We hire out walking aids by the day at hill parks and large visitor sites, to people who can walk unaided but tire early.
We want a hip walking-assist exoskeleton: a worn, powered device that helps both thighs swing, handed from one hirer to the next all season.

1. Quantity: 800 a year.
2. Help at each hip: 5 N·m rated, 12.5 N·m at peak, and up to 600 degrees a second. Peak torque and top speed needn't come together.
3. The thigh must be able to swing 95 degrees forward and 25 back from standing, and move freely 25 degrees outward and 40 inward.
4. With the power off, the wearer must still be able to walk. One control must cut the power to both hips.
5. Fit: hips 335 to 375 mm wide, bodies up to 250 mm deep, thighs 440 to 520 mm round. Our counter staff set the hip width with a hand tool, and no loose parts may come off.
6. Mass: 3 kg at most.
7. Size: at most 600 mm wide at the widest setting, and at most 100 mm behind the wearer's back, for chairs and bus seats.
8. Two hours of walking on a charge. Recharging overnight, within 8 hours, from our 25.2 V, 1 A lithium chargers with 5.5 x 2.1 mm plugs.
9. Use in showers, with sweat, and in summer air of 40 °C.
10. A wearer who leans back against a wall presses on the rear of the unit with 250 N.
11. Units fall off the counter, 1 m on to a hard floor. The battery must stay in its place.
12. Whatever touches the thighs must come off for washing or wipe clean.

**Design reasoning**

**Where the torque pushes back**

Helping a thigh is the easy half. With the middle of the cuff 250 mm below the hip axis, 12.5 N·m is only 12.5 / 0.25 = 50 N on the leg. The same torque turns the waist part the other way, and in a stride the two hips push in opposite directions.

A soft belt with a drive sewn to each side would be lightest, but the drives would turn on the wearer instead of moving the legs. I need a stiff frame from hip to hip. A flat band 36 mm high and 6 thick sees 12,500 / (0.3 x 36 x 6²) = 32 MPa in torsion. Over its 250 mm straight run behind the back it winds up about 3 degrees. At 3 mm thick it would wind up eight times as much, and the wearer would feel that as lost help.

The hip width has to be set at the counter. Two fixed frame sizes would double the stock, so I split the band into two halves that slide on a bridge behind the back. Two M5 screws a side clamp each half in a slot with 30 mm of travel. They are only loosened, through slots in the padding, so nothing comes off. Between the hip pads that gives 326 to 386 mm.

When both hips push the same way, the belt holds the frame to the pelvis. I estimate about 200 N a side at peak. A woven core carries that pull, sewn round a small bar on each end of the band. The bridge runs down to a bar on the sacrum, so the back is supported below the belt's pull as well. The pull bends the bridge across its slots, by my estimate with up to 290 MPa at the widest setting. That is more than 6061-T6 bears, so the bridge is 7075-T6. It yields at about 500, but fatigue at the slots' ends has to be worked out before release; if it fails there, the bridge must be thicker. The band halves stay 6061-T6, which can be rolled to shape.

**A drive that lets go**

Need 4 decides the gearing. A 50:1 reducer would allow a small motor, but at 600 degrees a second the leg would have to spin it at 5,000 rpm with the power off. For the same rotor, the inertia felt at the leg would be (50/9)² = 31 times that of a 9:1 stage. No gearing at all fails on mass: my motor has 175 g of active parts for 1.5 N·m, so 12.5 N·m would take about 1.5 kg a hip.

I choose one planetary stage, 12, 42 and 96 teeth of module 0.5, which gives 1 + 96/12 = 9. The motor is a frameless outer-rotor type, 81 mm across with an 8 mm stack. At 93% efficiency it gives 0.6 x 9 x 0.93 = 5.0 N·m rated and 1.5 x 9 x 0.93 = 12.6 at peak. The gears sit inside the stator's 56 mm bore, so the whole pod is 61 mm thick.

At 600 degrees a second the motor turns at 94 rad/s. With 0.167 N·m per ampere that is 15.7 V, plus 3.6 A x 0.5 ohm = 1.8 V at rated torque. The sum, 17.5 V, fits under an empty battery's 18 V only with a cool winding. At 90 °C copper resists a quarter more, and 15.7 + 2.3 = 18.0 V leaves nothing.

The output runs in two thin-section bearings with centres 15 mm apart. A knock of 100 N sideways at the cuff, with the side hinge on its stop, is up to 25 N·m, or 1.7 kN on each, against static ratings a little over 3 kN. Their outer rings are bonded, because a press fit in aluminium lets go when warm. Sun and planets are case-hardened 16MnCr5. The ring gear is 42CrMo4, hardened and tempered before its teeth are cut, so that no later heat draws it oval.

**Freedom sideways**

A flexible leaf could replace a side hinge. But a 2 x 16 mm steel leaf, bent 40 degrees over 174 mm, is at about 830 MPa and pushes back with about 9 N·m. So I use a free hinge, 76 mm below the hip axis: a tongue on the crank in a fork on the thigh link. It moves 30 degrees out and 56 in. At peak it carries 50 x 0.174 = 8.7 N·m as bending. Over bush centres 7.2 mm apart that is 1.2 kN, or 29 MPa on 6 x 7 mm of bush. A curved spring washer takes out the play, so that the hinge doesn't knock at each step. Crank and link are milled from 7075-T6.

The crank leaves the pod through a slot that is closed at both ends. That keeps the cap in one piece, but the crank has to come off before the cap does. Two lugs in polyurethane sleeves stop the hip at 110 degrees forward and 30 back.

**Pack, cells and cables**

The charger's 25.2 V means six lithium cells in series. Six 18650 cells of 2.5 Ah hold 6 x 3.6 x 2.5 = 54 Wh. They lie side by side in one layer, which keeps the pack to 57 mm. From the cushion's face to the back of the cover is 81 mm.

In a 1 m fall, a 0.33 kg battery module against a shell of 300 N/mm draws √(2 x 0.33 x 9.81 x 1 x 300,000) = 1.4 kN. Four small screw bosses won't hold that. Moulded stops therefore close round the cradle with 0.3 mm of play: its struts end at the cover's posts, and its feet stand in notched webs.

A button on the pack's side opens the transistors that feed both drives. One 5 mm cable a side runs from the pack along the band into the pod. It crosses no driven joint, and a bight between pack and padding pays out when the band is set wider. The pack's seam has a foam gasket, and its lowest point a drain.

**What 800 a year allows**

Shells in white and black PC-ABS are worth moulds; they have walls of mostly 2 to 2.5 mm, 1 degree of draft, and one slide for the pod's slot. Band, bridge and brackets are cut by laser, then rolled or milled, and drilled in jigs so that both hip axes line up. Housings and carriers are turned, with their bearing seats cut in one chucking. Padding is die-cut foam laminate. Motors, bearings, cells, plugs and buckles are bought.

Each side is built up on its band half: bracket, drive, harness, cap, then the crank through the slot, sensor and inner cover, and last the link. Both sides go on the bridge, followed by the pack and the soft goods. For service, four screws reached through the lumbar pad free the pack's cover, and the battery's plug is right behind it.

**Against the list**

The battery isn't released until the fall test is passed, for a cell that breaks loose can catch fire.

- Torque: not shown. In air of up to 25 °C I calculate 5.0 and 12.6 N·m, under 1% above the need, with an assumed efficiency. That has to be measured; if it is under 93%, the motor needs a longer stack. Held without a break, 5 N·m warms the housing by (6.5 + 1.1) W x 4 K/W = 30 K. In hotter air the driver then lowers the current, so at 40 °C the rated torque can't be held for long: missed there. The closed pod causes it, and the miss isn't solved yet. A cooler drive needs a bigger motor, and so more mass. A question for the buyer: at 40 °C, will 5 N·m in short spells do?
- Speed: to be tested; only 0.5 V is left at rated torque on an empty battery, and none once the winding is hot. The motor needs fewer turns and more current, or the battery a higher cut-off.
- Swing: met, 110 forward and 30 back from the frame's plumb line, for 95 and 25; 104 forward if the frame sags 6 degrees nose down. Sideways: outward met, 30 for 25. Inward, I estimate that standing uses up to 12 degrees on a slim thigh. A stop at 50 would leave 38 and just miss 40, so the crank's stands at 40 + 12 + 4 = 56, the last 4 because the 12 are a guess: met.
- Power off: the 9:1 stage backdrives; the drag is to be tested. One button cuts both hips: met.
- Fit: hip width met, 326 to 386 mm for 335 to 375. The cuff is laid out for thighs of 400 to 570 mm, and the belt for bodies 280 mm deep, where 75 x 50 mm of hook tape still hold at the widest setting. Both are to be tried on people.
- Mass: missed. I budgeted 2.85 kg, and the pieces add up to about 3.3. The two pods are 1.35 of that, and the wearer carries all of it. A thinner band or smaller motors would cost help at the hips, so I ask the buyer: will 3.3 kg do?
- Size: met, 530 mm wide at the widest setting, of 600 allowed, and 81 mm behind the back, of 100.
- Running time: about 3 hours at an estimated 18 W; to be tested. Charging: met, 2.5 Ah at 1 A takes 2.5 hours and a tail, of the 8 allowed.
- Showers and sweat: to be tested; I claim no IP number. Water can enter the pods by the crank's slot, and only lacquer guards the boards there; if they suffer, the slot needs a seal, which isn't in the model yet. Walking at 40 °C: about 2 W a pod adds 8 K, and 48 °C is below the 65 at which the driver lowers the current; to be tested.
- Leaning back, 250 N: I estimate 15 MPa in the base's ribs; to be tested.
- Fall: to be tested, and the weakest point. If the shell lands stiffer, at 500 N/mm, I estimate that posts of 9.8 mm with one 1.8 mm rib behind each would see 70 MPa for a moment, and they yield at 55 under steady load. So the posts are 12.4 mm thick round the same bore, with two ribs of 2.2 mm behind each. At the floor they bear twice the bending, for about 10 g more: 70 / 2 = 35 MPa leaves room for an error in my estimate. The webs at the cradle's feet stay single, for in a fall sideways the pods land first and the band gives.
- Washing: met. Two screws free each cuff, and the liner peels off a hook tape on its plate. Glued there it could only be wiped, and its fabric face might not come clean.

design.py (build123d, millimetres) builds the pieces and their assembly, and ends with product, the parts list, where each made piece names the folder of its shop programs. Its other words: bodies: what moves as one, the first standing still; joins: how the copies of a body hold; joints: a tree, each at 0 in the pose drawn; stops: copies that meet at the end of a range; couples: gears, screws, belts and cables; cables: drawn only; order: each copy with the way it comes from, and how far; show: about six seconds of the product at work; stands: false if it is held, hung or bolted down; mounted: what a wall, door or bench holds; bends: pressed aside as the other moves; yearly: how many are made in a year; spec: the ratings, loads, sizes and flows of such a product; drives: what moves each axis; tools: tool points with their payload. Part 1 of 4:

FILE: design.py
"""Hip walking-assist exoskeleton: a waist band with a back pack, two geared hip drives, thigh links, cuffs and suspenders."""
from collections import namedtuple
from functools import cache
from math import acos, asin, ceil, copysign, cos, degrees, hypot, pi, radians, sin, sqrt, tan

from build123d import *


# ---------------------------------------------------------------- skeleton
HIP_Z = 296  # hip axis above the cuffs' lower edge
PITCH = 6
SEAM_X = 181  # pod seam from the middle; heights in a pod count outward from it
NECK_LEAN = 22  # the pod's neck leans back
HINGE_R = 76  # hip axis to side hinge
FLEXION, EXTENSION = 110, 30  # hip travel from the frame's plumb line
SWING_OUT, SWING_IN = 30, 56  # side hinge travel; inward, standing uses up to 12 on a slim thigh
PLUMB = 180 - NECK_LEAN  # angles in a pod run from the neck, over the back, to the front
SECTOR = PLUMB + (FLEXION - EXTENSION) / 2 - 180  # middle of the sector that the crank never sweeps

# ---------------------------------------------------------------- pod shells
WALL, DOME_T, DRAFT = 2, 2.5, 1  # of the shells
POD_R, POD_H, POD_CROWN, POD_EDGE = 50, 54, 350, 10
SHOULDER_W, SHOULDER_TOP, SHOULDER_R = 64, 56, 14
NECK_W, NECK_TOP, NECK_H, NECK_SLOPE, NECK_R, NECK_EDGE = 43, 74, 22, 12, 6, 3.5
SLOT_Z, SLOT_W, SLOT_FROM, SLOT_TO = 7.3, 6, 103, 293
COVER_H, COVER_EDGE = 7, 3.5
LIP_T, LIP_H, LIP_PLAY = 1.1, 2.5, 0.15
COVER_SCREW_R, COVER_SCREW_ANGLES, COVER_SEAT = 40, (180, 115, -115, 46.5, -46.5), 2
CAP_SCREW_R, CAP_SCREW_ANGLE = 51.2, 25  # a driver reaches them beside the band
PILLAR_L, PILLAR_FLATS, PILLAR_THREAD, PILLAR_UNDERCUT = 30, 5.5, 6, 0.75  # M3 standoffs between bracket and cap
BUTTON_Y, BUTTON_Z, BUTTON_D, BUTTON_H = -11, 14.5, 7, 8
INSERT_D, INSERT_L, INSERT_BOSS = 4, 4, 7.4  # M3 heat-set insert
# Ribs under the cap's dome stand with their feet on the drive's lid, round the driver board, so that a push on the pod passes board and crank by
CAP_RIB_T, CAP_RIB_Z, CAP_RIBS_ACROSS, CAP_RIB_ALONG, CAP_FOOT_BEHIND, CAP_FOOT_PLAY, CAP_FOOT_CLEAR = 1.1, 48.3, (-9, 0, 9), 20, 6.3, 0.15, 1
NOTCH_FROM, NOTCH_PLAY = 58, 0.4  # the harness's way through the cover
# The belt's core is sewn round a bar, which is screwed to the band's end low and high, the low screw through the cover
BELT_SCREWS, SPACER_D, SPACER_L, COLLAR_D = [(26, 0), (93, 0)], 8, 6, 10.6
BELT_PLATE_W, BELT_PLATE_T = 16, 2

# ---------------------------------------------------------------- band, bridge and hip bracket
BAND_T, BAND_H, BAND_Z, BAND_Y, BAND_R = 6, 36, 81, -114, 53  # BAND_Y: its inner face; 12.5 N m from hip to hip twists it with 32 MPa
TANG_W, TANG_END, TANG_SWEEP, TANG_Z = 34, 20, 40, 4  # the end that turns down into the pod; TANG_Z: its outer face there
BAND_X = SEAM_X + TANG_Z - BAND_T  # the inner face at the side
BAND_SCREWS = [(x, y) for x in (30, 45) for y in (10, -10)]
WINDOW_X, WINDOW_L, WINDOW_W = 57, 20, 11  # passes the harness's plug
LINING_T, LINING_RIM, LINING_SQUEEZE, GRIP_L, SENSOR_LEAD_X = 1.5, 1.5, 0.4, 3, 49.2  # the window's grommet
# The band's halves slide on a bridge behind the pack, for 326 to 386 mm between the hip pads; two screws in a slot clamp each, and a key reaches them through the pad
BAND_END, WIDTH_SCREWS, WIDTH_TRAVEL, WIDTH_SLOT, RECESS_W, RECESS_H = 6, (14, 44), 30, 5.3, 10.5, 3
WIDTH_SLOT_L = WIDTH_SCREWS[1] - WIDTH_SCREWS[0] + WIDTH_TRAVEL
WIDTH_SLOTS = [(way * (WIDTH_SCREWS[0] + WIDTH_SLOT_L / 2), 0) for way in (1, -1)]
BRIDGE_L, BRIDGE_CORNER = 164, 14
SACRAL_Z, SACRAL_BAR, LEG_ROOT_W = 13, 11, 22  # its lower ears run on to a bar on the sacrum, below the belt's pull
EAR_X, EAR_W, PACK_SCREW_Z, PAD_SCREW_Z = 32, 14, 24, 37  # the bridge's four ears carry the pack and the lumbar pad
PACK_SCREWS, PAD_SCREWS = [[(across * EAR_X, up * z) for across in (-1, 1) for up in (-1, 1)] for z in (PACK_SCREW_Z, PAD_SCREW_Z)]
LIMITER_D, LIMITER_FLANGE, LIMITER_T = 6, 14, 1  # flanged bushes take the screws' clamp where these hold plastic or foam
ANCHOR_Y, ANCHOR_SCREW_Z, ANCHOR_L, ANCHOR_T, ANCHOR_D, ANCHOR_EYE = -47, 90, 16, 2, 15, 10
BRACKET_T, BRACKET_R, BRACKET_TOP, BRACKET_BORE = 3, 46.5, 70, 39
BRACKET_Z, BRACKET_INSET = TANG_Z + BRACKET_T, 3.5  # its ears follow the cap's shoulder
CAP_BOSS_Z = BRACKET_Z + PILLAR_L
BRACKET_HOLE_D, BRACKET_HOLE_R, BRACKET_HOLES = 12, 28.5, (145, 180, 215)
CLEAR = {2: 2.2, 2.5: 2.9, 3: 3.4, 4: 4.5}  # clearance holes
CORE = {2: 1.6, 2.5: 2.05, 3: 2.5, 4: 3.3, 5: 4.2}  # tap drills
SINK = {3: 6.72, 4: 8.96}  # heads of ISO 10642
CLINCH_HOLE = 5.4  # M4 self-clinching nut

# ---------------------------------------------------------------- drive
MODULE, PRESSURE, SHIFT, BACKLASH = 0.5, 20, 0.4, 0.03
SUN_TEETH, PLANET_TEETH, RING_TEETH, PLANETS = 12, 42, 96, 3
RATIO = 1 + RING_TEETH / SUN_TEETH
ORBIT = MODULE * (SUN_TEETH + PLANET_TEETH) / 2
PRESS, TIGHT, SLIP, BOND, SNUG = 0.02, 0.03, 0.03, 0.04, 0.02  # on the diameter
LEAD_IN = 0.3
FRONT_BEARING, REAR_BEARING, ROTOR_BEARING = (35, 47, 7), (40, 52, 7), (5, 11, 5)  # 6807, 6808, 685
# Each bearing has clearance C3, and the ring that its load runs round is tight or bonded: in aluminium a press fit lets go when warm.
# The output's two stand back to back: crank and carrier cap draw them against the housing's lip and the ring gear, so a shoulder takes the thrust either way.
FRONT_SEAT, REAR_SEAT, ROTOR_SEAT = FRONT_BEARING[1] + SNUG, REAR_BEARING[1] + SNUG, ROTOR_BEARING[1] + SNUG  # H7, H7, G7
FRONT_JOURNAL, REAR_JOURNAL, ROTOR_JOURNAL = FRONT_BEARING[0] - SNUG, REAR_BEARING[0] - SNUG, ROTOR_BEARING[0] + PRESS / 4  # g6, g6, k5
NEEDLES, SHIM = (3, 6.5, 6), (3.1, 10, 0.3)  # HK0306; the shims bear on the planet's ground faces, and the cup lies sunk between them
GREASE_ANGLE, GREASE_PLAY = 50, 0.4  # three beads, 1.2 g in all, a quarter of the gear room, drawn as they are laid on; the first turns spread them
OUTPUT_Z = 13  # output flange and front bearing
RING_Z, RING_W = 21, 7
REAR_Z, PLANET_W = RING_Z + RING_W, RING_W - 2 * SHIM[2]
END_PLAY = 0.1  # of the planets, and behind the rotor's rear bearing
POST_Z = REAR_Z + END_PLAY
FLANGE_R, FLANGE_Z, FLANGE_TOP, SPIGOT_H = 47, 13.5, 16.5, 0.8
HOUSING_LIP_D, RELIEF_IN, RELIEF_OUT, RELIEF_Z = 44.4, 25.5, 36.5, 15.3
LUG_R, LUG_D, LUG_TAP, LUG_DRILL, SLEEVE_D, SLEEVE_L = 41, 8, 6.5, 7.7, 12, 6
SLEEVE_BORE = LUG_D - 4 * PRESS
LUG_PILOT_D, LUG_PILOT_H, LUG_PILOT_PLAY = 6, 2.5, 0.5  # the two stop lugs stand in reamed holes of the bracket, the other two with play
RING_PIN_D, RING_PIN_L = 2, 3
STATOR_BORE, STATOR_D, STATOR_Z, STACK, END_TURNS, SLOTS, POLES = 56, 74, 22, 8, 3.2, 36, 42
AIR_GAP, YOKE_BORE, YOKE_D, YOKE_Z, YOKE_TOP = 0.5, 78, 81, 21.5, 34
BELL_Z, BELL_BORE, BELL_WEB, BELL_TOP, BELL_HUB_D, BELL_HOLE_D, BELL_HOLE_R, BELL_HOLES = 31, 75, 36.7, 38.2, 8.4, 18, 24, 6
MAGNET_D, CRANK_MAGNET_D, MAGNET_H, MAGNET_CUP_D, MAGNET_CUP_H = 6, 8, 2.5, 9, 1.3
LID_BORE, LID_D, LID_FLANGE, LID_Z, LID_TOP, LID_EYE = 82.4, 85, 2, 39, 40.5, 14
LID_SCREW_R, LID_SCREWS, LEAD_NOTCH_W, LEAD_NOTCH_Z = 44.7, (0, 72, 144, 216, 288), 14, 20
GUARD_R, GUARD_W, GUARD_SQUEEZE, PHASES_Y, THERMISTOR_Y = 36.4, 18, 0.4, (-2.5, 0, 2.5), 4.8  # a rubber comb in the lid's notch holds the motor's leads down, under the rotor
DRIVER_Z, DRIVER_R, DRIVER_FLAT, DRIVER_SCREW_R, DRIVER_SCREWS, STANDOFF_D = 42.5, 35, 24, 31, (60, 120, 240, 300), 5
BOARD_T = 1.6
SUN_Z, SUN_GEAR_Z, SUN_GEAR_TOP, SUN_END, SUN_TIP = 15, 20, 28.5, 38, 3.6  # the teeth are topped, which leaves their tips 0.3 wide
SUN_TAIL_Z, SUN_TAIL_D, KNURL = SUN_GEAR_TOP + ROTOR_BEARING[2], 4.7, 0.06  # a straight knurl raises the tail to 4.9, and cuts its splines in the bell: 6 N m
CARRIER_D, PILOT_D, PILOT_H, SHAFT_WAY, PLANET_ROOM, SUN_ROOM = 38.5, 16, 0.5, 9, 11.3, 7.5
PIN_Z, PIN_L, PIN_FLOOR, PIN_VENT = 15, 17.8, 33.8, 2.4  # the planet pins are pressed down on a step, and the cap shuts them in
PIN_SEAT, PIN_GUIDE, PLANET_BORE = NEEDLES[0] - PRESS, NEEDLES[0] + PRESS, NEEDLES[1] - PRESS / 2  # N6: the needles run with 0.01 to 0.03 of play
POST_SCREW_R, POST_TAP, CAP_SEAT_Z, CAP_COUNTERBORE, CAP_FLANGE_D, CAP_TOP = 15.3, 6.5, 32.5, 6, 42.5, 36
OUTPUT_SCREW_R, OUTPUT_SCREWS = 14, 6
DOG_ANGLES, DOG_D, DOG_L, DOG_HOLE, DOG_SCREW_L = (60, -60), 2.5, 2, 3.5, 8  # ISO 4028 M4: they clock the crank, and screw out again
SENSOR_L, SENSOR_W, SENSOR_SCREW_Y, SENSOR_SINK, SENSOR_PLAY = 54, 16, 23.5, 1.2, 0.3  # sunk into the bracket, its chip is 1.6 from the magnet

# ---------------------------------------------------------------- crank, side hinge and thigh link
BLADE_T, BLADE_W, HUB_R, LAND_H, PILOT_SINK, MAGNET_SINK = 4, 30, 20.5, 0.5, 0.3, 2  # the hub passes the cap's slot with its magnet
CRANK_Z = OUTPUT_Z - LAND_H - BLADE_T / 2  # the middle plane of crank and link
KNUCKLE_R, KNUCKLE_W, KNUCKLE_FROM, KNUCKLE_TO, TONGUE_W = 6, 27, 56, 68.4, 14.2
STOP_R, FORK_FLOOR = 7.5, 6.15  # the tongue's two noses meet the fork's floor
BUSH = (6, 8, 8, 12, 1)  # bore, outside, length, flange and its thickness
WAVE_T, WAVE_H = 0.5, 1  # a spring washer, 0.3 under its free height, presses with 100 N, so that the hinge doesn't knock at each step
FORK_W, FORK_GAP, FORK_L, FORK_TAPER = 30, TONGUE_W + 2 * BUSH[4], 11, 27
FORK_PLAY, FORK_LEAD = 0.2, 0.8  # the front cheek stands clear of its bush
BAR_W, BAR_T, BAR_EDGE, LINK_L = 16, 6, 2, 200
HINGE_HEAD_D, HINGE_SLOT, HINGE_TAP = 9, 1.5, 6.5  # the pin's head passes the front cheek and bears on the bush; the screw seats on the pin's end
CUFF_DROP, PLATE_SCREW_PITCH = 174, 32  # hinge to the middle of the thigh plate
PLATE_T, PLATE_H, PLATE_TOE_H, PLATE_HEEL, PLATE_CORNER, PLATE_END = 3, 56, 32, 12, 10, 52
CUFF_SCREW_PITCH, CUFF_SQUEEZED = 24, 4  # two screws in front hold the cuff, which comes off for washing
CUFF_R, CUFF_TURN, CUFF_RUN, CUFF_FLAT = 50, 57, 26, 10  # the cuff is an oval that points forward and in
CUFF_FAR_R = CUFF_R + CUFF_FLAT * sin(radians(CUFF_TURN))
STOP_ANGLE = 180 - (FLEXION + EXTENSION) / 2 - degrees(asin((BLADE_W + SLEEVE_D) / 2 / LUG_R))
LUGS = (STOP_ANGLE, -STOP_ANGLE, 50, -50)

# ---------------------------------------------------------------- pack; its x runs up, its z rearward from the seam
PACK_W, PACK_H, PACK_Z, PACK_CORNER, PACK_WIDEST, PACK_SIDE_R, PACK_END_R = 168, 198, 111, 38, -20, 900, 450
PACK_COVER_H, PACK_CROWN, PACK_EDGE, BASE_H, BASE_EDGE = 30, 450, 19, 27, 4
FLOOR_Z = WALL - BASE_H
BASE_WALL, REBATE = 2.2, 1  # the base's lip stands in a rebate of the cover
GASKET_W, GASKET_T, GASKET_SQUEEZE = 2, 1.5, 0.5  # closed-cell foam on that lip seals the seam
COVER_POSTS, POST_D, POST_BORE = [(x, y) for x in (-74, 74) for y in (-56, 56)], 12.4, 6.6
STAND_D, STAND_H, STAND_INSERT_D, STAND_INSERT_L = 10, BAND_T + 0.6, 5, 6  # four bosses with M4 heat-set inserts stand on the bridge, beside the band
BASE_RIB_T, LOW_RIB, HIGH_RIB, RIBS_ACROSS, RIB_ALONG, RIB_BESIDE = 1.8, 10, 17, (-19, 13, 19), 54, 48  # they tie those bosses to the walls
POST_RIBS, POST_RIB_T = (RIB_ALONG, RIB_ALONG + 6), 2.2  # two behind each of the cover's posts, which stop the battery in a fall
OVER_RIBS = FLOOR_Z + HIGH_RIB + 1.5  # the leads cross between them and the cradle
SKID_Y, SKID_W = 77.4, 1.8  # two skids under the side walls rest on the band
BUZZER_X, BUZZER_Y, SOUND_HOLE, SOUND_PITCH = 15, 27, 2.4, 4  # on the main board's underside
MEMBRANE_D, MEMBRANE_T, DRAIN_X = 18, 0.3, -93  # a membrane shuts the sound holes, and a hole at the lowest point drains the pack
# Each harness enters the floor in an angled boot, whose hole passes the plug, and whose snout points down and grips the jacket
GROMMET_X, GROMMET_Y, GROMMET_D, GROMMET_FLANGE, GROMMET_BARB, GROMMET_H, GROMMET_WALL = 6.5, 12, 17, 21, 19, 8, 1.5
SNOUT_L, SNOUT_DIP, JACKET_X = 12, 10, 5
CLAMP_X, CLAMP_BOSS, CLAMP_PILOT, CLAMP_DEPTH = 25, 7.2, 2.8, 7.5  # a clip on the floor takes the harness's pull
MAIN_X, MAIN_Z, MAIN_L, MAIN_W, MAIN_HOLE = 50, -17, 56, 92, 3.2
MAIN_SCREWS = [(x, y) for x in (-23, 23) for y in (-41, 41)]
CELL_D, CELL_L, CELLS, CELL_PITCH, CELL_X, STRIP_T = 18.4, 65, 6, 19, 4, 0.15  # 18650, up to 18.6 thick
PLUS_H, PLUS_RING = 1.2, (7, 17.5, 0.3)  # a fish-paper ring keeps each tab off the can's rim
WRAP_T, WRAP_SLIT = 0.15, (2.2, 7.3)  # the group is shrunk into a sleeve that is shut above; its leads leave by a slit below
CRADLE_Z, CRADLE_T, CRADLE_H, CRADLE_END, FOOT_D, FOOT_H = -4, 1.6, 10, -64, 10, 13
CRADLE_SCREWS = [(x, y) for x in (-54, 32) for y in (-68, 68)]
# Stops close round the cradle take the cells in a fall: its struts end at the cover's posts, which ribs back to the end walls, and its feet stand in notched webs
CRADLE_PLAY, STRUT_L, STRUT_W, WAIST_L = 0.3, 143, 15, 68
GUSSET_T, GUSSETS, GUSSET_PITCH = 1.2, 4, 14  # they brace the bay's walls
TAP_BOSS, TAP_PILOT = 5.8, 2.3  # for 2.9 tapping screws
BMS_X, BMS_L, BMS_W, BMS_H = -48, 20, 108, 3.5
CELL_Z = CRADLE_Z + CRADLE_T + WRAP_T + CELL_D / 2
CELL_TOP = CELL_Z + CELL_D / 2 + WRAP_T
FOAM_T, FOAM_SQUEEZE, FOAM_W, FOAM_L, COVER_RIBS, RIB_T = 3, 0.9, 44, 96, (-14, 14), 1.1
SWITCH_X, SWITCH_Z, SWITCH_HOLE, JACK_HOLE, LAMP_X, LAMP_HOLE = -12, -14, 7.1, 8.1, 3, 3.1  # jack and lamp on the left side
JACK_CAP_D, TETHER_T, JACK_FLANGE = 11, 0.8, 2  # a rubber cap shuts the jack, and hangs by a ring under its flange
LOOP_WIRE, LOOP_R, LOOP_RISE = 2, 11.5, 1
LOOP_Z, LOOP_LEG, LOOP_THREAD, LOOP_HOLE = -4, 14.5, 4, 2.1  # its legs pass the base's wall and a cross rib
LOOP_RIB_X, LOOP_WEBS = 89, (8, 15)

# ---------------------------------------------------------------- soft goods
# A cut is a flat outline of corners (x, y, radius), its thickness, its bends (x, skew, angle, inner radius), its holes (x, y, d) and its slots (x, y, length, width).
Cut = namedtuple("Cut", "outline t bends holes slots", defaults=((), (), ()))
PAD_T, BELT_T, STRAP_T, WEB_T, TAPE_T, TAPE_W, STIFFENER_T = 5, 5, 5, 1.5, 1, 8, 1.5
PAD_X, PAD_Y, PAD_R = 168, BAND_Y + BAND_T + STIFFENER_T + PAD_T, 40  # inner faces of the lumbar pad
# The belt's halves run under the pods and overlap in front, on hook tape: 75 mm of it hold at the widest setting, on a wearer 280 mm deep
BELT_Y, BELT_R, BELT_START, BELT_LAP = 108, 60, 20, 40  # BELT_LAP: how far each half runs into the other's curve
BELT_TAPE_L, BELT_TAPE_Z, BELT_TAPE_SHORT = 150, 44, 6
CORE_T, CORE_W, SLEEVE_LAP, SLEEVE_TURN = 1, 50, 12, 30  # a woven core with a loop face carries the belt's pull, 200 N a side at peak torque
PATCH_T, PATCH_Z, PATCH_FROM, PATCH_TURN = 1.5, 103, 26, 56  # hook-and-loop on the lumbar pad's wings
STRAP_W, WEB_W = 45, 20
HOOK_WIRE, HOOK_EYE, HOOK_REACH, HOOK_GAP, LOCK_BARS = 2.8, 10, 35, 7, 12
HANG = 5  # lean of the rear suspender
REAR_DROP, TONGUE_L, YOKE_UP = 58, 92, 83
SPLAY, STRAP_L, LOCK_UP, TAB_L = 20, 396, 27, 38
SHOULDER_BENDS = [(88, 48, -35, 35), (145, 12, -112, 10), (285, 55, -22, 60)]
FRONT_LEG, FRONT_LEG_BENDS = 208.2, [(-72, -41, -45.7, 12), (-29, -36, -13.8, 12)]
FRONT_TAIL, FRONT_TAIL_BENDS = 212, [(56, -10, -31, 12), (80, 13, 35, 12)]
REAR_TAIL, REAR_TAIL_BENDS = 138, [(46, -3, -70, 8), (70, -30, 32, 6), (92, -22, 60, 8)]
SWIVEL = 39


# ---------------------------------------------------------------- plugs and leads
Plug = namedtuple("Plug", "width height depth grip power_pins", defaults=((),))
HARNESS_PLUG, POWER_PLUG, MOTOR_PLUG = Plug(15.6, 5.2, 9, 8, (-4.5, 0.5)), Plug(10.2, 5.2, 9, 8, (-2.5, 2.5)), Plug(13.6, 5.2, 9, 8, (-3.5, 0, 3.5))  # XT30 2+2, XT30, MR30
PIN_BACK, PIN_HOLE = 7.4, 1.9  # a socket's power pins, behind its mouth
GH2_PLUG, GH4_PLUG = Plug(5.8, 4.2, 4, 2), Plug(8.3, 4.2, 4, 2)  # JST GH
DRIVER_MOUTH, DRIVER_SIGNAL_Y, DRIVER_WINDING = 21, 13.5, (-23.5, 10.5)
MAIN_HARNESS_Y, MAIN_BATTERY_Y, MAIN_SWITCH_Y, MAIN_CHARGE_Y, MAIN_LAMP_Y = 9, -24, -33.5, 24, 33.5
POWER_D, PHASE_D, SIGNAL_D, WIRE_D, LEAD_BEND = 1.8, 1.4, 1, 0.8, 3.3  # bends in diameters
CORES = (-2, 0, 2)  # inside pod and pack a harness fans out into two power wires and a sleeved data pair
# Between them it is one unbroken cable, 2 x 0.75 + 2 x 0.14 in a polyurethane jacket
HARNESS_D, HARNESS_BEND, HARNESS_GRIP, HARNESS_X, HARNESS_Z, JACKET_Z = 5, 15, 0.4, 52.5, 76, 13
CLIP_X, CLIP_W, CLIP_T, CLIP_BEND, CLIP_GAP, CLIP_HOLE, CLIP_REACH, CLIP_END = 112, 10, 1.2, 1, 0.2, 4.4, 10.5, 15.5  # a P-clip holds it on the band's back
CLIP_AXIS, CLIP_LEGS = HARNESS_D / 2 + CLIP_T, 2 * CLIP_T + CLIP_GAP
SLACK_FROM, SLACK_Y, SLACK_X = 92, 76, 64  # its bight behind the pack pays out when the band is set wider


def polar(r, angle):
    return r * cos(radians(angle)), r * sin(radians(angle))


def arc_length(angle, radius, t):
    return radians(abs(angle)) * (radius + t / 2)


def path(start, t, *steps):
    """Bends from (flat length, angle, radius) steps that follow one another from start."""
    bends = []
    for flat, angle, radius in steps:
        bends.append((start + flat + arc_length(angle, radius, t) / 2, 0, angle, radius))
        start += flat + arc_length(angle, radius, t)
    return bends


def backward(bends):
    return [(-x, -skew, angle, radius) for x, skew, angle, radius in reversed(bends)]


def both_ways(half):
    return half + [(-x, *rest) for x, *rest in reversed(half)]


def other_hand(cut):
    return cut._replace(outline=[(x, -y, *r) for x, y, *r in reversed(cut.outline)], bends=[(x, -skew, a, r) for x, skew, a, r in cut.bends],
                        holes=[(x, -y, d) for x, y, d in cut.holes], slots=[(x, -y, *size) for x, y, *size in cut.slots])


def layer(cut, t, outline=None):
    """A layer of thickness t that lies on the top face of a cut and follows its bends; outline is given in that cut's flat."""
    radii = [r + cut.t if a < 0 else r - t for _, _, a, r in cut.bends]
    gains = [arc_length(a, new, t) - arc_length(a, r, cut.t) for (_, _, a, r), new in zip(cut.bends, radii)]

    def stretched(x, y):
        moved = Vector(x, y)
        for (at, skew, a, r), gain in zip(cut.bends, gains):
            way = Vector(*polar(1, skew))
            share = min(max(Vector(x - at, y).dot(way) / arc_length(a, r, cut.t) + 0.5, 0), 1)
            moved += way * gain * (share - (at < 0))
        return moved

    outline = [(*tuple(stretched(x, y))[:2], *r) for x, y, *r in outline or cut.outline]
    low, high = min(c[0] for c in outline), max(c[0] for c in outline)
    bends = [(stretched(x, 0).X + stretched(x, 0).Y * tan(radians(skew)), skew, a, r) for (x, skew, a, _), r in zip(cut.bends, radii)]
    return Cut(outline, t, [b for b in bends if low - arc_length(b[2], b[3], t) / 2 < b[0] < high + arc_length(b[2], b[3], t) / 2])


def inset(corners, by):
    """The corners of an outline, moved inward."""
    points, moved = [Vector(x, y) for x, y, _ in corners], []
    turn = copysign(1, sum(a.cross(b).Z for a, b in zip(points, points[1:] + points[:1])))
    for k, p in enumerate(points):
        a, b = (p - points[k - 1]).normalized(), (points[(k + 1) % len(points)] - p).normalized()
        p += Vector(-a.Y - b.Y, a.X + b.X) * (turn * by / (1 + a.dot(b)))
        moved.append((p.X, p.Y, max(corners[k][2] - copysign(by, a.cross(b).Z * turn), 0)))
    return moved


def binding(cut, width=TAPE_W, end=1, gap=3, outline=None):  # the edge tape's outer leg only
    """A tape round the edge of a cut; its two ends meet at the cut's far end (1) or near end (-1)."""
    tape = layer(cut, TAPE_T, outline)
    k = max(range(len(tape.outline)), key=lambda i: end * (tape.outline[i - 1][0] + tape.outline[i][0]))
    outer = tape.outline[k:] + tape.outline[:k]
    first, last = Vector(*outer[0][:2]), Vector(*outer[-1][:2])
    along, inner = (first - last).normalized(), inset(outer, width)
    inward = Vector(*inner[0][:2]) - first
    inward -= along * inward.dot(along)
    butt = lambda way, depth: (*tuple((first + last) / 2 + along * (way * gap / 2) + inward * depth)[:2], 0)
    return tape._replace(outline=[butt(1, 0), *outer, butt(-1, 0), butt(-1, 1), *inner[::-1], butt(1, 1)])


EYE_RETURN, EYE_LAP = 25, 14
EYE_STRAIGHT = (2 * WEB_T - 0.1 - 3 * WEB_T * (1 - cos(radians(EYE_RETURN)))) / sin(radians(EYE_RETURN))
EYE_L = arc_length(180 + 2 * EYE_RETURN, WEB_T, WEB_T) + EYE_STRAIGHT + EYE_LAP


def eye(at):
    """The webbing's end, turned round a bar at x = at and sewn back on itself."""
    return path(at, WEB_T, (0, 180 + EYE_RETURN, WEB_T), (EYE_STRAIGHT, -EYE_RETURN, WEB_T))


def strip(start, end, width, r=0):
    return [(start, -width / 2, r), (end, -width / 2, r), (end, width / 2, r), (start, width / 2, r)]


BAND_SIDE = BAND_X - BAND_R + arc_length(90, BAND_R, BAND_T) - BAND_Y - BAND_R  # flat length from the middle to over the hip axis


def on_band(x, y):
    """A point of the right pod in the band's flat."""
    forward, up = polar(1, 90 + NECK_LEAN)
    return BAND_SIDE + x * forward - y * up, x * up + y * forward


def tang_meets(z, y):
    return on_band((z + y * sin(radians(NECK_LEAN))) / cos(radians(NECK_LEAN)), y)


BAND = Cut([(BAND_END, BAND_Z - BAND_H / 2, 5), (*tang_meets(BAND_Z - BAND_H / 2, TANG_W / 2), 3), (*on_band(TANG_END, TANG_W / 2), 5), (*on_band(TANG_END, -TANG_W / 2), 5),
            (*tang_meets(BAND_Z + BAND_H / 2, -TANG_W / 2), TANG_SWEEP), (BAND_END, BAND_Z + BAND_H / 2, 5)], BAND_T, path(0, BAND_T, (BAND_X - BAND_R, -90, BAND_R)))

PAD_BEND = path(0, PAD_T, (PAD_X - PAD_R, -90, PAD_R))
LUMBAR = Cut(both_ways([(72, 4, 70), (112, 52, 50), (205, 50, 14), (195, 125, 16), (98, 127, 42), (68, 220, 54)]), PAD_T, backward(PAD_BEND) + PAD_BEND,
             holes=[(x, BAND_Z + z, 9) for x, z in PAD_SCREWS] + [(y, PACK_Z + x, 8) for x, y in COVER_POSTS],
             slots=[(x, BAND_Z, WIDTH_SLOT_L, 7) for x, _ in WIDTH_SLOTS])  # a key reaches the pack's screws and those that set the width
STIFFENER = Cut(both_ways([(44, SACRAL_Z, 10), (44, 58, 8), (88, 58, 15), (88, 112, 15), (44, 120, 8), (44, 205, 25)]), STIFFENER_T,
                holes=[(x, BAND_Z + z, LIMITER_D + 0.2) for x, z in PAD_SCREWS], slots=[(x, BAND_Z, WIDTH_SLOT_L, RECESS_W) for x, _ in WIDTH_SLOTS])
CUSHION = Cut(both_ways([(66, 10, 62), (96, 60, 30), (96, 108, 30), (60, 210, 46)]), PAD_T, holes=LUMBAR.holes, slots=LUMBAR.slots)  # spacer mesh on the body side
WING_PATCH = Cut(strip(-2, 44, 30, 2), PATCH_T, path(0, PATCH_T, (1, -PATCH_TURN, PAD_R + PAD_T)))
BELT_HOLES = [polar(x, 90 + NECK_LEAN) for x, _ in BELT_SCREWS]  # forward and up from the hip axis
HIP_PAD = Cut([(-86, 78, 12), (-80, -30, 72), (92, -34, 76), (92, 70, 14), (10, 74, 30), (-26, 100, 14), (-56, 100, 20)], PAD_T,
              backward(path(0, PAD_T, (-PAD_Y - PAD_R, -50, PAD_R - PAD_T))) + path(0, PAD_T, (BELT_Y - BELT_R, -36, BELT_R - PAD_T)),
              holes=[(y, z, SPACER_D) for y, z in BELT_HOLES])  # it covers the belt's bar, whose screws go in through it
HIP_BINDING = binding(HIP_PAD, end=-1, outline=[HIP_PAD.outline[0], (-84.2, 42, 0), *HIP_PAD.outline[1:]])


def by_bar(along, behind):
    """A point of a belt's flat: up the bar from the hip axis, and back from the bar's middle."""
    x, z = on_band(along, behind)
    return x - BAND_SIDE - BELT_START, z


def belt_half(front, far_r):
    """Bends and flat length of a half whose inner face lies at y = front, and which ends in the other half's curve."""
    bends = path(0, BELT_T, (front - BELT_R - BELT_START, -90, BELT_R), (2 * (PAD_X - BELT_R), -45, far_r))
    return bends, bends[1][0] - arc_length(45, far_r, BELT_T) / 2 + BELT_LAP


def belt_core(belt, end):
    """The woven layer on a belt's outer face; its rear end is turned round the bar and sewn back on itself."""
    low, high, half = BELT_SCREWS[0][0] - BELT_PLATE_W / 2 - 4, BELT_SCREWS[1][0] + BELT_PLATE_W / 2, BELT_PLATE_W / 2
    core = layer(belt, CORE_T, [(*by_bar(low, SLEEVE_END), 3), (*by_bar(low, -BELT_PLATE_W), 30), (end - 3, BELT_TAPE_Z - CORE_W / 2, 12), (end - 3, BELT_TAPE_Z + CORE_W / 2, 12),
                                (CORE_TAPER, BELT_TAPE_Z + CORE_W / 2, 60), (*by_bar(high, -half), 12), (*by_bar(high, SLEEVE_BACK), 6), (*by_bar(high - 2 * SLEEVE_LAP, SLEEVE_END), 3)])
    turns = [(-BELT_START - at / cos(radians(NECK_LEAN)), NECK_LEAN, angle, r) for at, _, angle, r in reversed(SLEEVE_BENDS)]
    return core._replace(bends=turns + core.bends, holes=[(*by_bar(along, behind), SPACER_D + 0.2) for along, _ in BELT_SCREWS for behind in (0, SLEEVE_BACK)])


SLEEVE_SLANT = (BELT_PLATE_T - 0.1 - 3 * CORE_T * (1 - cos(radians(SLEEVE_TURN)))) / sin(radians(SLEEVE_TURN))
SLEEVE_BENDS = path(0, CORE_T, (BELT_PLATE_W / 2, -180, BELT_PLATE_T / 2), (BELT_PLATE_W, -SLEEVE_TURN, CORE_T), (SLEEVE_SLANT, SLEEVE_TURN, CORE_T))
SLEEVE_BACK, SLEEVE_END = 2 * SLEEVE_BENDS[0][0], SLEEVE_BENDS[-1][0] + SLEEVE_LAP  # in the flat: behind the bar's middle, and the sewn end
BELT_REAR, CORE_TAPER = -BELT_PLATE_W / 2 - SLEEVE_LAP - 5, 24  # the foam begins ahead of that seam
BELT_PLY = BELT_T + CORE_T + TAPE_T
(RIGHT_BENDS, RIGHT_END), (LEFT_BENDS, LEFT_END) = belt_half(BELT_Y, BELT_R - BELT_PLY), belt_half(BELT_Y + BELT_PLY, BELT_R + BELT_PLY)
RIGHT_BELT = Cut([(*by_bar(-2, BELT_REAR), 8), (RIGHT_END, 6, 20), (RIGHT_END, 76, 20), (*by_bar(68, BELT_REAR), 8)], BELT_T, RIGHT_BENDS)
OUTER_BELT = Cut([(*by_bar(-8, BELT_REAR), 8), (118, 0, 40), (172, -34, 36), (205, 12, 20), (LEFT_END, 12, 16), (LEFT_END, 78, 20), (*by_bar(68, BELT_REAR), 8)], BELT_T, LEFT_BENDS)
LEFT_BELT, RIGHT_CORE, LEFT_CORE = other_hand(OUTER_BELT), belt_core(RIGHT_BELT, RIGHT_END), other_hand(belt_core(OUTER_BELT, LEFT_END))
BELT_TAPE = Cut(strip(BELT_LAP - BELT_TAPE_SHORT - BELT_TAPE_L, BELT_LAP - BELT_TAPE_SHORT, CORE_W, 6), TAPE_T, path(0, TAPE_T, (1, -45, BELT_R + BELT_PLY - TAPE_T)))
BELT_STRAP = Cut([(-20, 44, 8), (-20, 77, 8), (-140, 78, 150), (-250, 58, 10), (-244, 27, 10), (-140, 45, 120)], 4)
BELT_BINDING = binding(BELT_STRAP, 6)
BELT_STRAP_TAPE = Cut([(-150, 49, 3), (-150, 70, 3), (-242, 53, 3), (-239, 33, 3)], TAPE_T)  # pulls the belt tight, on the right half's loop face

CUFF_AHEAD = path(0, STRAP_T, (CUFF_FLAT, -CUFF_TURN, CUFF_R), (CUFF_RUN, -180, CUFF_FAR_R))
CUFF_SPAN, TUCK_R = hypot(CUFF_RUN + 2 * CUFF_FLAT * cos(radians(CUFF_TURN)), CUFF_FAR_R - CUFF_R), CUFF_FAR_R - STRAP_T - 3 * TAPE_T
TUCK_TURN = 180 - CUFF_TURN + degrees(asin((CUFF_FAR_R - CUFF_R) / CUFF_SPAN) - asin((TUCK_R - CUFF_R) / CUFF_SPAN))
# The rear wing is tucked inside the front one, so that the cuff closes on thighs of 400 to 570 mm
CUFF_BEHIND = backward(path(0, STRAP_T, (CUFF_FLAT, -TUCK_TURN, CUFF_R), (sqrt(CUFF_SPAN ** 2 - (TUCK_R - CUFF_R) ** 2), -66, TUCK_R)))
PLATE_FLAT = CUFF_FLAT + BAR_T / tan(radians(CUFF_TURN))
PLATE_RUN = CUFF_RUN - BAR_T / sin(radians(CUFF_TURN))
CUFF_SCREW_X = CUFF_FLAT + arc_length(CUFF_TURN, CUFF_R, STRAP_T) + CUFF_RUN - PLATE_RUN / 2
CUFF = Cut([(-236, -38, 14), (-40, -46, 120), (60, -40, 200), (190, -36, 200), (282, -42, 0), (282, 24, 22), (215, 40, 80), (140, 64, 50), (20, 26, 90), (-70, 10, 120), (-236, 10, 14)],
           STRAP_T, CUFF_BEHIND + CUFF_AHEAD, [(CUFF_SCREW_X, way * CUFF_SCREW_PITCH / 2, LIMITER_D) for way in (-1, 1)])
CUFF_STRAP_BENDS = backward(path(0, 4, (CUFF_FLAT, CUFF_TURN - 180, CUFF_R + STRAP_T + TAPE_T), (CUFF_RUN + 2 * CUFF_FLAT * cos(radians(CUFF_TURN)), -180, CUFF_FAR_R + STRAP_T + TAPE_T)))
CUFF_STRAP = Cut([(-262, -4, 12), (-150, -12, 300), (-6, -37, 12), (2, 5, 12), (-150, 30, 300), (-262, 38, 12)], 4, CUFF_STRAP_BENDS)
STRAP_BINDING = binding(CUFF_STRAP, end=-1)
PULL_TAB = layer(STRAP_BINDING, 2, [(-27, -31, 2), (-6, -35, 2), (-2, -11, 2), (-23, -7, 2)])
CUFF_TAPE = layer(CUFF, TAPE_T, [(-105, -16, 3), (-6, -33, 3), (-3, -1, 3), (-105, 1, 3)])  # hook tape under the strap's free end
LINER = Cut(strip(-PLATE_HEEL - 3, 130, PLATE_H + 4, 12), STRAP_T,
            path(0, STRAP_T, (PLATE_FLAT, -CUFF_TURN, CUFF_R - PLATE_T - TAPE_T - STRAP_T), (PLATE_RUN, -90, CUFF_FAR_R - PLATE_T - TAPE_T - STRAP_T)))
# Hook tape between plate and liner, with holes for the heads of the plate's screws
LINER_TAPE = layer(LINER, TAPE_T, [(-8, -23, 5), (8, -23, 40), (116, -13, 5), (116, 13, 5), (8, 23, 40), (-8, 23, 5)])._replace(holes=[(0, way * PLATE_SCREW_PITCH / 2, 9) for way in (-1, 1)])

YOKE = Cut([(26, 0, 300), (20, 58, 3), (-12, 38, 60), (-28, 0, 45), (-12, -38, 60), (20, -58, 3)], 2)
TONGUE = Cut([(-TONGUE_L, -STRAP_W / 2, 16), (-3, -STRAP_W / 2, 2), (-3, STRAP_W / 2, 2), (-TONGUE_L, STRAP_W / 2, 16)], STRAP_T)
TONGUE_BINDING = binding(TONGUE, 7, outline=[TONGUE.outline[0], (-29, -STRAP_W / 2, 8), (-29, STRAP_W / 2, 8), TONGUE.outline[3]])
SHOULDER = Cut([(9, -STRAP_W / 2, 2), (STRAP_L, -STRAP_W / 2, 18), (STRAP_L, STRAP_W / 2, 18), (-2, STRAP_W / 2, 2)], STRAP_T, SHOULDER_BENDS)
SHOULDER_BINDING = binding(SHOULDER, 7, outline=[(29, -STRAP_W / 2, 8), *SHOULDER.outline[1:3], (16, STRAP_W / 2, 8)])
LOCK_TAB = Cut(strip(-TAB_L + 10, 10 + EYE_L, WEB_W), WEB_T, eye(10))
BAR_X = 5  # from a webbing's origin to the adjuster's bar
ROUND_BAR = path(BAR_X, WEB_T, (0, 180, WEB_T))
FRONT_WEB = Cut(strip(-FRONT_LEG - EYE_L, FRONT_TAIL + EYE_L, WEB_W), WEB_T, backward(eye(FRONT_LEG)) + FRONT_LEG_BENDS + ROUND_BAR + FRONT_TAIL_BENDS + eye(FRONT_TAIL))
REAR_WEB = Cut(strip(BAR_X - REAR_DROP - EYE_L, REAR_TAIL, WEB_W), WEB_T, backward(eye(REAR_DROP - BAR_X)) + ROUND_BAR + REAR_TAIL_BENDS)
CELL_FOAM = Cut(strip(-FOAM_W / 2, FOAM_W / 2, FOAM_L, 4), FOAM_T)


# ================================================================ shapes that several pieces use
def rounded(corners):
    """A face from corners (x, y, radius)."""
    points, runs, edges = [Vector(c[0], c[1]) for c in corners], [], []
    for k, (p, corner) in enumerate(zip(points, corners)):
        a, b = (points[k - 1] - p).normalized(), (points[(k + 1) % len(points)] - p).normalized()
        r, half = corner[2] if len(corner) > 2 else 0, radians(a.get_angle(b)) / 2
        runs.append([p + a * (r / tan(half)), p + (a + b).normalized() * (r / sin(half) - r), p + b * (r / tan(half))] if r else [p])
    for before, run in zip(runs[-1:] + runs, runs):
        if (run[0] - before[-1]).length > 1e-6:
            edges.append(Edge.make_line(before[-1], run[0]))
        if len(run) == 3:
            edges.append(Edge.make_three_point_arc(*run))
    face = Face(Wire(edges))
    return face if face.normal_at().Z > 0 else -face


def broken(corners):
    """A lathe profile from corners (r, z) or (r, z, chamfer)."""
    points = []
    for k, (r, z, *size) in enumerate(corners):
        ends = [corners[k - 1], corners[(k + 1) % len(corners)]] if size else []
        points += [(r + (e[0] - r) * size[0] / hypot(e[0] - r, e[1] - z), z + (e[1] - z) * size[0] / hypot(e[0] - r, e[1] - z)) for e in ends] or [(r, z)]
    return points


def turned(corners):
    with BuildPart() as part:
        with BuildSketch(Plane.XZ):
            Polygon(*broken(corners), align=None)
        revolve(axis=Axis.Z)
    return part.part


def tube(bore, outside, length, z=0):
    return turned([(bore / 2, z), (outside / 2, z), (outside / 2, z + length), (bore / 2, z + length)])


def hole(d, z0, z1, lead=0):
    """A hole that enters at z0 and ends at z1, with a chamfer or countersink of width lead at its mouth."""
    mouth = [(d / 2 + lead, z0), (d / 2, z0 + copysign(lead, z1 - z0))] if lead else [(d / 2, z0)]
    return turned([(0, z0), *mouth, (d / 2, z1), (0, z1)])


def pin(d, z0, z1, draft=0.5):
    """A moulded boss or core pin: d at z0, drafted thinner toward z1 (thicker, if draft is negative)."""
    return turned([(0, z0), (d / 2, z0), (d / 2 - abs(z1 - z0) * tan(radians(draft)), z1), (0, z1)])


def flat_of(cut):
    slots = [rounded(strip(-(length + width) / 2, (length + width) / 2, width, width / 2)).outer_wire().moved(Pos(x, y)) for x, y, length, width in cut.slots]
    return Face(rounded(cut.outline).outer_wire(), [Wire.make_circle(d / 2, Plane((x, y, 0))) for x, y, d in cut.holes] + slots)


def folds(cut):
    """Where each flat stretch of a cut lies once it is bent; the one at x = 0 stays."""
    places = [Location()]
    for x, skew, angle, r in cut.bends:
        line, axis, half = Location((x, 0, cut.t / 2), (0, 0, skew)), copysign(r + cut.t / 2, angle), arc_length(angle, r, cut.t) / 2
        places.append(places[-1] * line * Pos(-half, 0, axis) * Rot(0, -angle, 0) * Pos(-half, 0, -axis) * line.inverse())
    home = places[sum(bend[0] < 0 for bend in cut.bends)].inverse()
    return [home * place for place in places]


def folded(cut):
    """The cut, bent: its underside is laid over a drum at each bend, and thickened."""
    far, rest, faces, places = 2000, [flat_of(cut)], [], folds(cut)

    def take(line, to):
        area = line * Pos(to - far / 2, 0) * Face.make_rect(far, far)
        taken = [f for face in rest for f in face.intersect(area) or [] if isinstance(f, Face)]
        rest[:] = [f for face in rest for f in (face - area).faces()]
        return taken

    for (x, skew, angle, r), place in zip(cut.bends, places):
        line, length, side = Location((x, 0, 0), (0, 0, skew)), arc_length(angle, r, cut.t), copysign(1, angle)
        faces += [place * face for face in take(line, -length / 2)]
        parts, middle = ceil(abs(angle) / 125), r + cut.t / 2
        radius = middle + side * cut.t / 2
        drum = Face.extrude(Edge.make_three_point_arc(*[(radius * sin(a), -far / 2, -side * radius * cos(a)) for a in (-1.3, 0, 1.3)]), (0, far, 0))
        for k in range(parts):
            def seen(p):
                return Vector(radius * sin((p.X - length * ((k + 0.5) / parts - 0.5)) / middle), p.Y, -far / 10)

            def shadow(wire):
                return Wire([Edge.make_line(seen(e @ 0), seen(e @ 1)) if e.geom_type == GeomType.LINE and min(abs((e % 0).X), abs((e % 0).Y)) < 1e-7
                             else Edge.make_spline([seen(e @ (i / 10)) for i in range(11)], parameters=list(range(11))) for e in wire.edges()])

            for face in take(line, length * ((k + 1) / parts - 0.5)):
                face = line.inverse() * face
                prism = Solid.extrude(Face(shadow(face.outer_wire()), [shadow(w) for w in face.inner_wires()]), (0, 0, far / 5))
                onto = place * line * Pos(-length / 2, 0, cut.t / 2 + side * middle) * Rot(0, -angle * (k + 0.5) / parts, 0)
                faces += [onto * f for f in drum.intersect(prism).faces()]
    skin = Shell(faces + [places[-1] * face for face in rest])
    base = next(f for f in skin.faces().filter_by(Plane.XY) if abs(f.center().Z) < 1e-6)
    return Solid.thicken(skin, cut.t * base.normal_at().Z)


def cut_piece(cut):
    with BuildPart() as piece:
        if cut.bends:
            add(folded(cut))
        else:
            extrude(flat_of(cut), cut.t, dir=(0, 0, 1))
    return piece.part


def handed(part):
    with BuildPart() as piece:
        add(mirror(part, Plane.XZ, mode=Mode.PRIVATE))
    return piece.part


def pillow(outline, height, crown, edge, below=0):
    """A drafted drum with a crowned face and a rounded edge; it reaches below z = 0 if asked."""
    with BuildPart() as body:
        extrude(outline, height + 1, taper=DRAFT)
        with Locations(Location((0, 0, height - crown), (90, 0, 0))):
            Sphere(crown, mode=Mode.INTERSECT)
        fillet(body.faces().filter_by(GeomType.SPHERE).edges(), edge)
        if below:
            extrude(outline, -below)
    return body.part


def dish(outline, depth, edge):
    """A drafted tray's body, below z = 0."""
    with BuildPart() as body:
        extrude(-outline, depth, taper=DRAFT)
        fillet(body.faces().sort_by(Axis.Z)[0].edges(), edge)
    return body.part


def insert_pilots(places, z0, z1, inside):
    """Holes for heat-set inserts, cored on to the shell's inner face."""
    with BuildPart() as pilots:
        with Locations(*places):
            add([hole(INSERT_D, z0, z0 + INSERT_L + 1), pin(INSERT_D, z0 + INSERT_L + 1, z1)])
        add(inside, mode=Mode.INTERSECT)
    return pilots.part

def gear_face(teeth, shift, tip, root, backlash):
    """An involute wheel with a tooth on +x."""
    pitch = MODULE * teeth / 2
    base, start = pitch * cos(radians(PRESSURE)), max(root, pitch * cos(radians(PRESSURE)))

    def half(r):
        involute = lambda a: tan(a) - a
        return degrees((pi / 2 + 2 * shift * tan(radians(PRESSURE)) - backlash / MODULE) / teeth + involute(radians(PRESSURE)) - involute(acos(min(base / r, 1))))

    edges, flank = [], (start, start + 0.4 * (tip - start), tip)
    for at in (360 * k / teeth for k in range(teeth)):
        edges.append(Edge.make_three_point_arc(*[polar(tip, at + way * half(tip)) for way in (-1, 0, 1)]))
        edges.append(Edge.make_line(polar(root, at + half(root)), polar(root, at + 360 / teeth - half(root))))
        for way in (-1, 1):
            edges.append(Edge.make_three_point_arc(*[polar(r, at + way * half(r)) for r in flank]))
            if root < start:
                edges.append(Edge.make_line(polar(root, at + way * half(root)), polar(start, at + way * half(start))))
    face = Face(Wire(edges))
    return face if face.normal_at().Z > 0 else -face


def wheel(teeth, shift, tip=None):
    return gear_face(teeth, shift, tip or MODULE * (teeth / 2 + 1 + shift), MODULE * (teeth / 2 - 1.25 + shift), BACKLASH)


# ================================================================ pod shells; x runs up the neck, y rearward, z outward
def drum_outline(inset, neck=False):
    with BuildSketch() as outline:
        Circle(POD_R - inset)
        RectangleRounded(SHOULDER_TOP - inset, SHOULDER_W - 2 * inset, SHOULDER_R - inset, align=(Align.MIN, Align.CENTER))
        fillet([v for v in outline.vertices() if abs(hypot(v.X, v.Y) - POD_R + inset) < 0.01 and v.X > 0 and abs(v.Y) > 1], 3 + inset)
        if neck:
            RectangleRounded(NECK_TOP - inset, NECK_W - 2 * inset, NECK_R - inset, align=(Align.MIN, Align.CENTER))
    return outline.face()


@cache
def pod_body(inset=0):
    """Drum, shoulder and neck as one solid; with an inset, the room inside."""
    drum = pillow(drum_outline(inset), POD_H - inset * DOME_T / WALL, POD_CROWN - inset, POD_EDGE - inset)
    with BuildPart() as neck:
        with BuildSketch():
            RectangleRounded(NECK_TOP - inset, NECK_W - 2 * inset, NECK_R - inset, align=(Align.MIN, Align.CENTER))
        extrude(amount=POD_H - 10, taper=DRAFT)
        split(bisect_by=Plane((NECK_TOP, 0, NECK_H - inset), z_dir=(sin(radians(NECK_SLOPE)), 0, cos(radians(NECK_SLOPE)))), keep=Keep.BOTTOM)
        fillet(neck.faces().sort_by(Axis.Z)[-1].edges(), NECK_EDGE - inset)
    with BuildPart() as body:
        add([drum, neck.part])
    return body.part


def slot_blade():
    middle, chord = (SLOT_FROM + SLOT_TO) / 2, POD_R * cos(radians(SLOT_TO - SLOT_FROM) / 2)
    with BuildPart() as blade:
        with BuildSketch(Plane((*polar(chord, middle), SLOT_Z + SLOT_W / 2), (0, 0, 1), polar(1, middle))):
            Rectangle(SLOT_W - 0.4, 2 * POD_R + 12)
        extrude(amount=2 * POD_R, taper=-0.5)
    return blade.part


def band_notch():
    with BuildPart() as notch:
        with BuildSketch(Plane((NECK_TOP, 0, 0))):
            Rectangle(12, TANG_W + 1.4)
        extrude(amount=TANG_Z + 0.3, taper=2)
    return notch.part


CAP_SCREWS = [polar(CAP_SCREW_R, way * CAP_SCREW_ANGLE) for way in (1, -1)]


def cap_ribs():
    """Ribs over the driver board, and their feet beside it, in the drive's frame."""
    rim = lambda at: sqrt((LID_D / 2 - CAP_FOOT_CLEAR) ** 2 - at ** 2)
    board = lambda at: sqrt(DRIVER_R ** 2 - at ** 2) + CAP_FOOT_CLEAR
    foot_z, plugs = LID_TOP + CAP_FOOT_PLAY, DRIVER_MOUTH + HARNESS_PLUG.grip + CAP_FOOT_CLEAR
    bars = [(90, x, -rim(x), rim(x), CAP_RIB_Z) for x in CAP_RIBS_ACROSS] + [(turn, x, board(x), rim(x), foot_z) for x in CAP_RIBS_ACROSS for turn in (90, -90)]
    for y in (CAP_RIB_ALONG, -CAP_RIB_ALONG):
        bars += [(0, y, -rim(y), rim(y), CAP_RIB_Z), *[(turn, y, DRIVER_FLAT + CAP_FOOT_CLEAR, rim(y), foot_z) for turn in (0, 180)]]
    bars += [(turn, y, plugs, rim(y), foot_z) for y in (CAP_FOOT_BEHIND, -CAP_FOOT_BEHIND) for turn in (0, 180)]
    with BuildPart() as ribs:
        for turn, aside, start, end, z in bars:
            with BuildSketch(Plane(Rot(0, 0, turn) * Pos((start + end) / 2, aside, z))):
                Rectangle(end - start, CAP_RIB_T)
            extrude(amount=POD_H - z, taper=-0.5)
    return ribs.part


@cache
def pod_room():
    ribs = Rot(0, 0, SECTOR) * cap_ribs()
    with BuildPart() as room:
        add(pod_body(WALL))
        add(ribs, mode=Mode.SUBTRACT)
        with Locations(*CAP_SCREWS):
            add(pin(INSERT_BOSS, CAP_BOSS_Z, POD_H, -0.5), mode=Mode.SUBTRACT)
        add(insert_pilots(CAP_SCREWS, CAP_BOSS_Z, POD_H, pod_body(WALL)))
    return room.part


@cache
def make_right_pod_cap():
    with BuildPart() as cap:
        add(pod_body())
        add([pod_room(), band_notch()], mode=Mode.SUBTRACT)
        add(slot_blade(), mode=Mode.SUBTRACT)
        with Locations(Location((NECK_TOP, BUTTON_Y, BUTTON_Z), (0, 90, 0))):
            Cylinder(BUTTON_D / 2, 8, mode=Mode.SUBTRACT)
    return cap.part


def make_left_pod_cap():
    return handed(make_right_pod_cap())


COVER_SCREWS = [polar(COVER_SCREW_R, a) for a in COVER_SCREW_ANGLES]
COLLAR_Z = TANG_Z - BAND_T - 0.1


def tray(outline, depth, edge, step, wall):
    """A tray below z = 0, with a lip on the inner part of its rim."""
    outside, inside, rim = dish(outline(0), depth, edge), dish(outline(wall), depth - WALL, edge - WALL), [outline(step), outline(wall)]
    with BuildPart() as body:
        add(outside)
        extrude(rim[0], LIP_H)
        extrude(rim[1], LIP_H, mode=Mode.SUBTRACT)
        add(inside, mode=Mode.SUBTRACT)
    return body.part


@cache
def pod_cover_parts():
    """The body with what the core forms in it, and the wells that the cavity forms."""
    with BuildPart() as body:
        add(tray(lambda inset: drum_outline(inset, True), COVER_H, COVER_EDGE, WALL + LIP_PLAY, WALL + LIP_PLAY + LIP_T))
        with BuildSketch(Plane((NECK_TOP, 0, -COVER_H))):
            SlotOverall(2 * (NECK_TOP - NOTCH_FROM), HARNESS_D + NOTCH_PLAY)
        extrude(amount=COVER_H, taper=-DRAFT, mode=Mode.SUBTRACT)
        with Locations((NECK_TOP, 0, TANG_Z - BAND_T - 0.3)):
            Box(12, TANG_W + 1, BAND_T, align=(Align.CENTER, Align.CENTER, Align.MIN), mode=Mode.SUBTRACT)
        with Locations(*COVER_SCREWS):
            add(pin(8.2, TANG_Z, WALL - COVER_H - 0.5, -1))
        with Locations(BELT_SCREWS[0]):
            add(pin(COLLAR_D, COLLAR_Z, WALL - COVER_H - 0.5, -1))
    with BuildPart() as wells:
        with Locations(*COVER_SCREWS):
            add([pin(5.3, COVER_SEAT, -COVER_H, -1), hole(CLEAR[2.5], COVER_SEAT, TANG_Z)])
        with Locations(BELT_SCREWS[0]):
            add(pin(SPACER_D + 0.3, COLLAR_Z, -COVER_H, -1))
    return body.part, wells.part


def make_pod_cover():
    body, wells = pod_cover_parts()
    with BuildPart() as cover:
        add(body)
        add(wells, mode=Mode.SUBTRACT)
    return cover.part


# ================================================================ band and brackets
def band_holes():
    """Place, diameter and countersink of the holes in the band's right half; z runs into the metal."""
    side = folds(BAND)[-1]
    threads = [side * Pos(BAND_SIDE + ANCHOR_Y, ANCHOR_SCREW_Z), *[side * Pos(*on_band(*at)) for at in BELT_SCREWS], Pos(CLIP_X, HARNESS_Z + CLIP_REACH)]
    return [(side * Pos(*on_band(*at)), CLEAR[4], SINK[4]) for at in BAND_SCREWS] + [(place, 4, 0) for place in threads] + [(Pos(x, BAND_Z), 5, 0) for x in WIDTH_SCREWS]


BAND_WINDOW = Location(on_band(WINDOW_X, 0), (0, 0, NECK_LEAN + 90))


@cache
def make_right_waist_band():
    with BuildPart() as band:
        add(folded(BAND))
        for place, d, sink in band_holes():
            with Locations(place):
                add(hole(d, 0, BAND_T, sink and (sink - d) / 2), mode=Mode.SUBTRACT)
        with BuildSketch(Plane(folds(BAND)[-1] * BAND_WINDOW)):
            SlotOverall(WINDOW_L, WINDOW_W)
        extrude(amount=BAND_T, mode=Mode.SUBTRACT)
    return band.part


def make_left_waist_band():
    return handed(make_right_waist_band())


BRIDGE_HOLES = [(way * x, 0) for way in (1, -1) for x in WIDTH_SCREWS]


def bridge_slots(width):
    with BuildSketch() as slots:
        with Locations(*WIDTH_SLOTS):
            SlotCenterToCenter(WIDTH_SLOT_L, width)
    return slots.faces()


def bridge_flat():
    inner, outer, tip, foot = EAR_X - EAR_W / 2, EAR_X + EAR_W / 2, PAD_SCREW_Z + EAR_W / 2, SACRAL_Z - BAND_Z
    top = both_ways([(BRIDGE_L / 2, BAND_H / 2, BRIDGE_CORNER), (outer, BAND_H / 2, 5), (outer, tip, 6), (inner, tip, 6), (inner, BAND_H / 2, 5)])
    bottom = both_ways([(-BRIDGE_L / 2, -BAND_H / 2, BRIDGE_CORNER), (-EAR_X - LEG_ROOT_W / 2, -BAND_H / 2, 5), (-outer, foot, 8)])
    window, slots = rounded(both_ways([(inner + 2, foot + SACRAL_BAR, 6), (EAR_X - LEG_ROOT_W / 2, -BAND_H / 2, 6)])), bridge_slots(WIDTH_SLOT)
    with BuildSketch() as flat:
        add(rounded(top + bottom))
        add([window, *slots], mode=Mode.SUBTRACT)
    return flat.face()


def make_bridge():  # z = 0 faces the wearer
    recesses = bridge_slots(RECESS_W)
    with BuildPart() as bridge:
        extrude(bridge_flat(), BAND_T)
        extrude(recesses, RECESS_H, dir=(0, 0, 1), mode=Mode.SUBTRACT)
        with Locations(*PACK_SCREWS):
            add(hole(CLEAR[4], 0, BAND_T, (SINK[4] - CLEAR[4]) / 2), mode=Mode.SUBTRACT)
        with Locations(*PAD_SCREWS):
            add(hole(4, 0, BAND_T), mode=Mode.SUBTRACT)
    return bridge.part


def make_harness_grommet():  # lines the window, from the bracket's outer face at z = 0; the leads are pushed in through its slit, and it grips them
    with BuildPart() as grommet:
        with BuildSketch():
            SlotOverall(WINDOW_L + 2 * LINING_RIM, WINDOW_W + 2 * LINING_RIM)
        extrude(amount=LINING_RIM)
        with BuildSketch():
            SlotOverall(WINDOW_L + LINING_SQUEEZE, WINDOW_W + LINING_SQUEEZE)
        extrude(amount=-BRACKET_T - BAND_T)
        with BuildSketch(Plane.XY.offset(LINING_RIM - GRIP_L)):
            SlotOverall(WINDOW_L - 2 * LINING_T, WINDOW_W - 2 * LINING_T)
        extrude(amount=-BRACKET_T - BAND_T, mode=Mode.SUBTRACT)
        with BuildSketch():
            with Locations((HARNESS_X + 0.5 - WINDOW_X, 0)):  # the harness passes aslant
                SlotCenterToCenter(1, HARNESS_D - HARNESS_GRIP)
                Rectangle(SIGNAL_D, WINDOW_W, align=(Align.CENTER, Align.MIN))
            with Locations((SENSOR_LEAD_X - SIGNAL_D / 2 - WINDOW_X, 0)):
                Rectangle(HARNESS_D, SIGNAL_D, align=(Align.MIN, Align.CENTER))
        extrude(amount=BRACKET_T + BAND_T, both=True, mode=Mode.SUBTRACT)
    return grommet.part
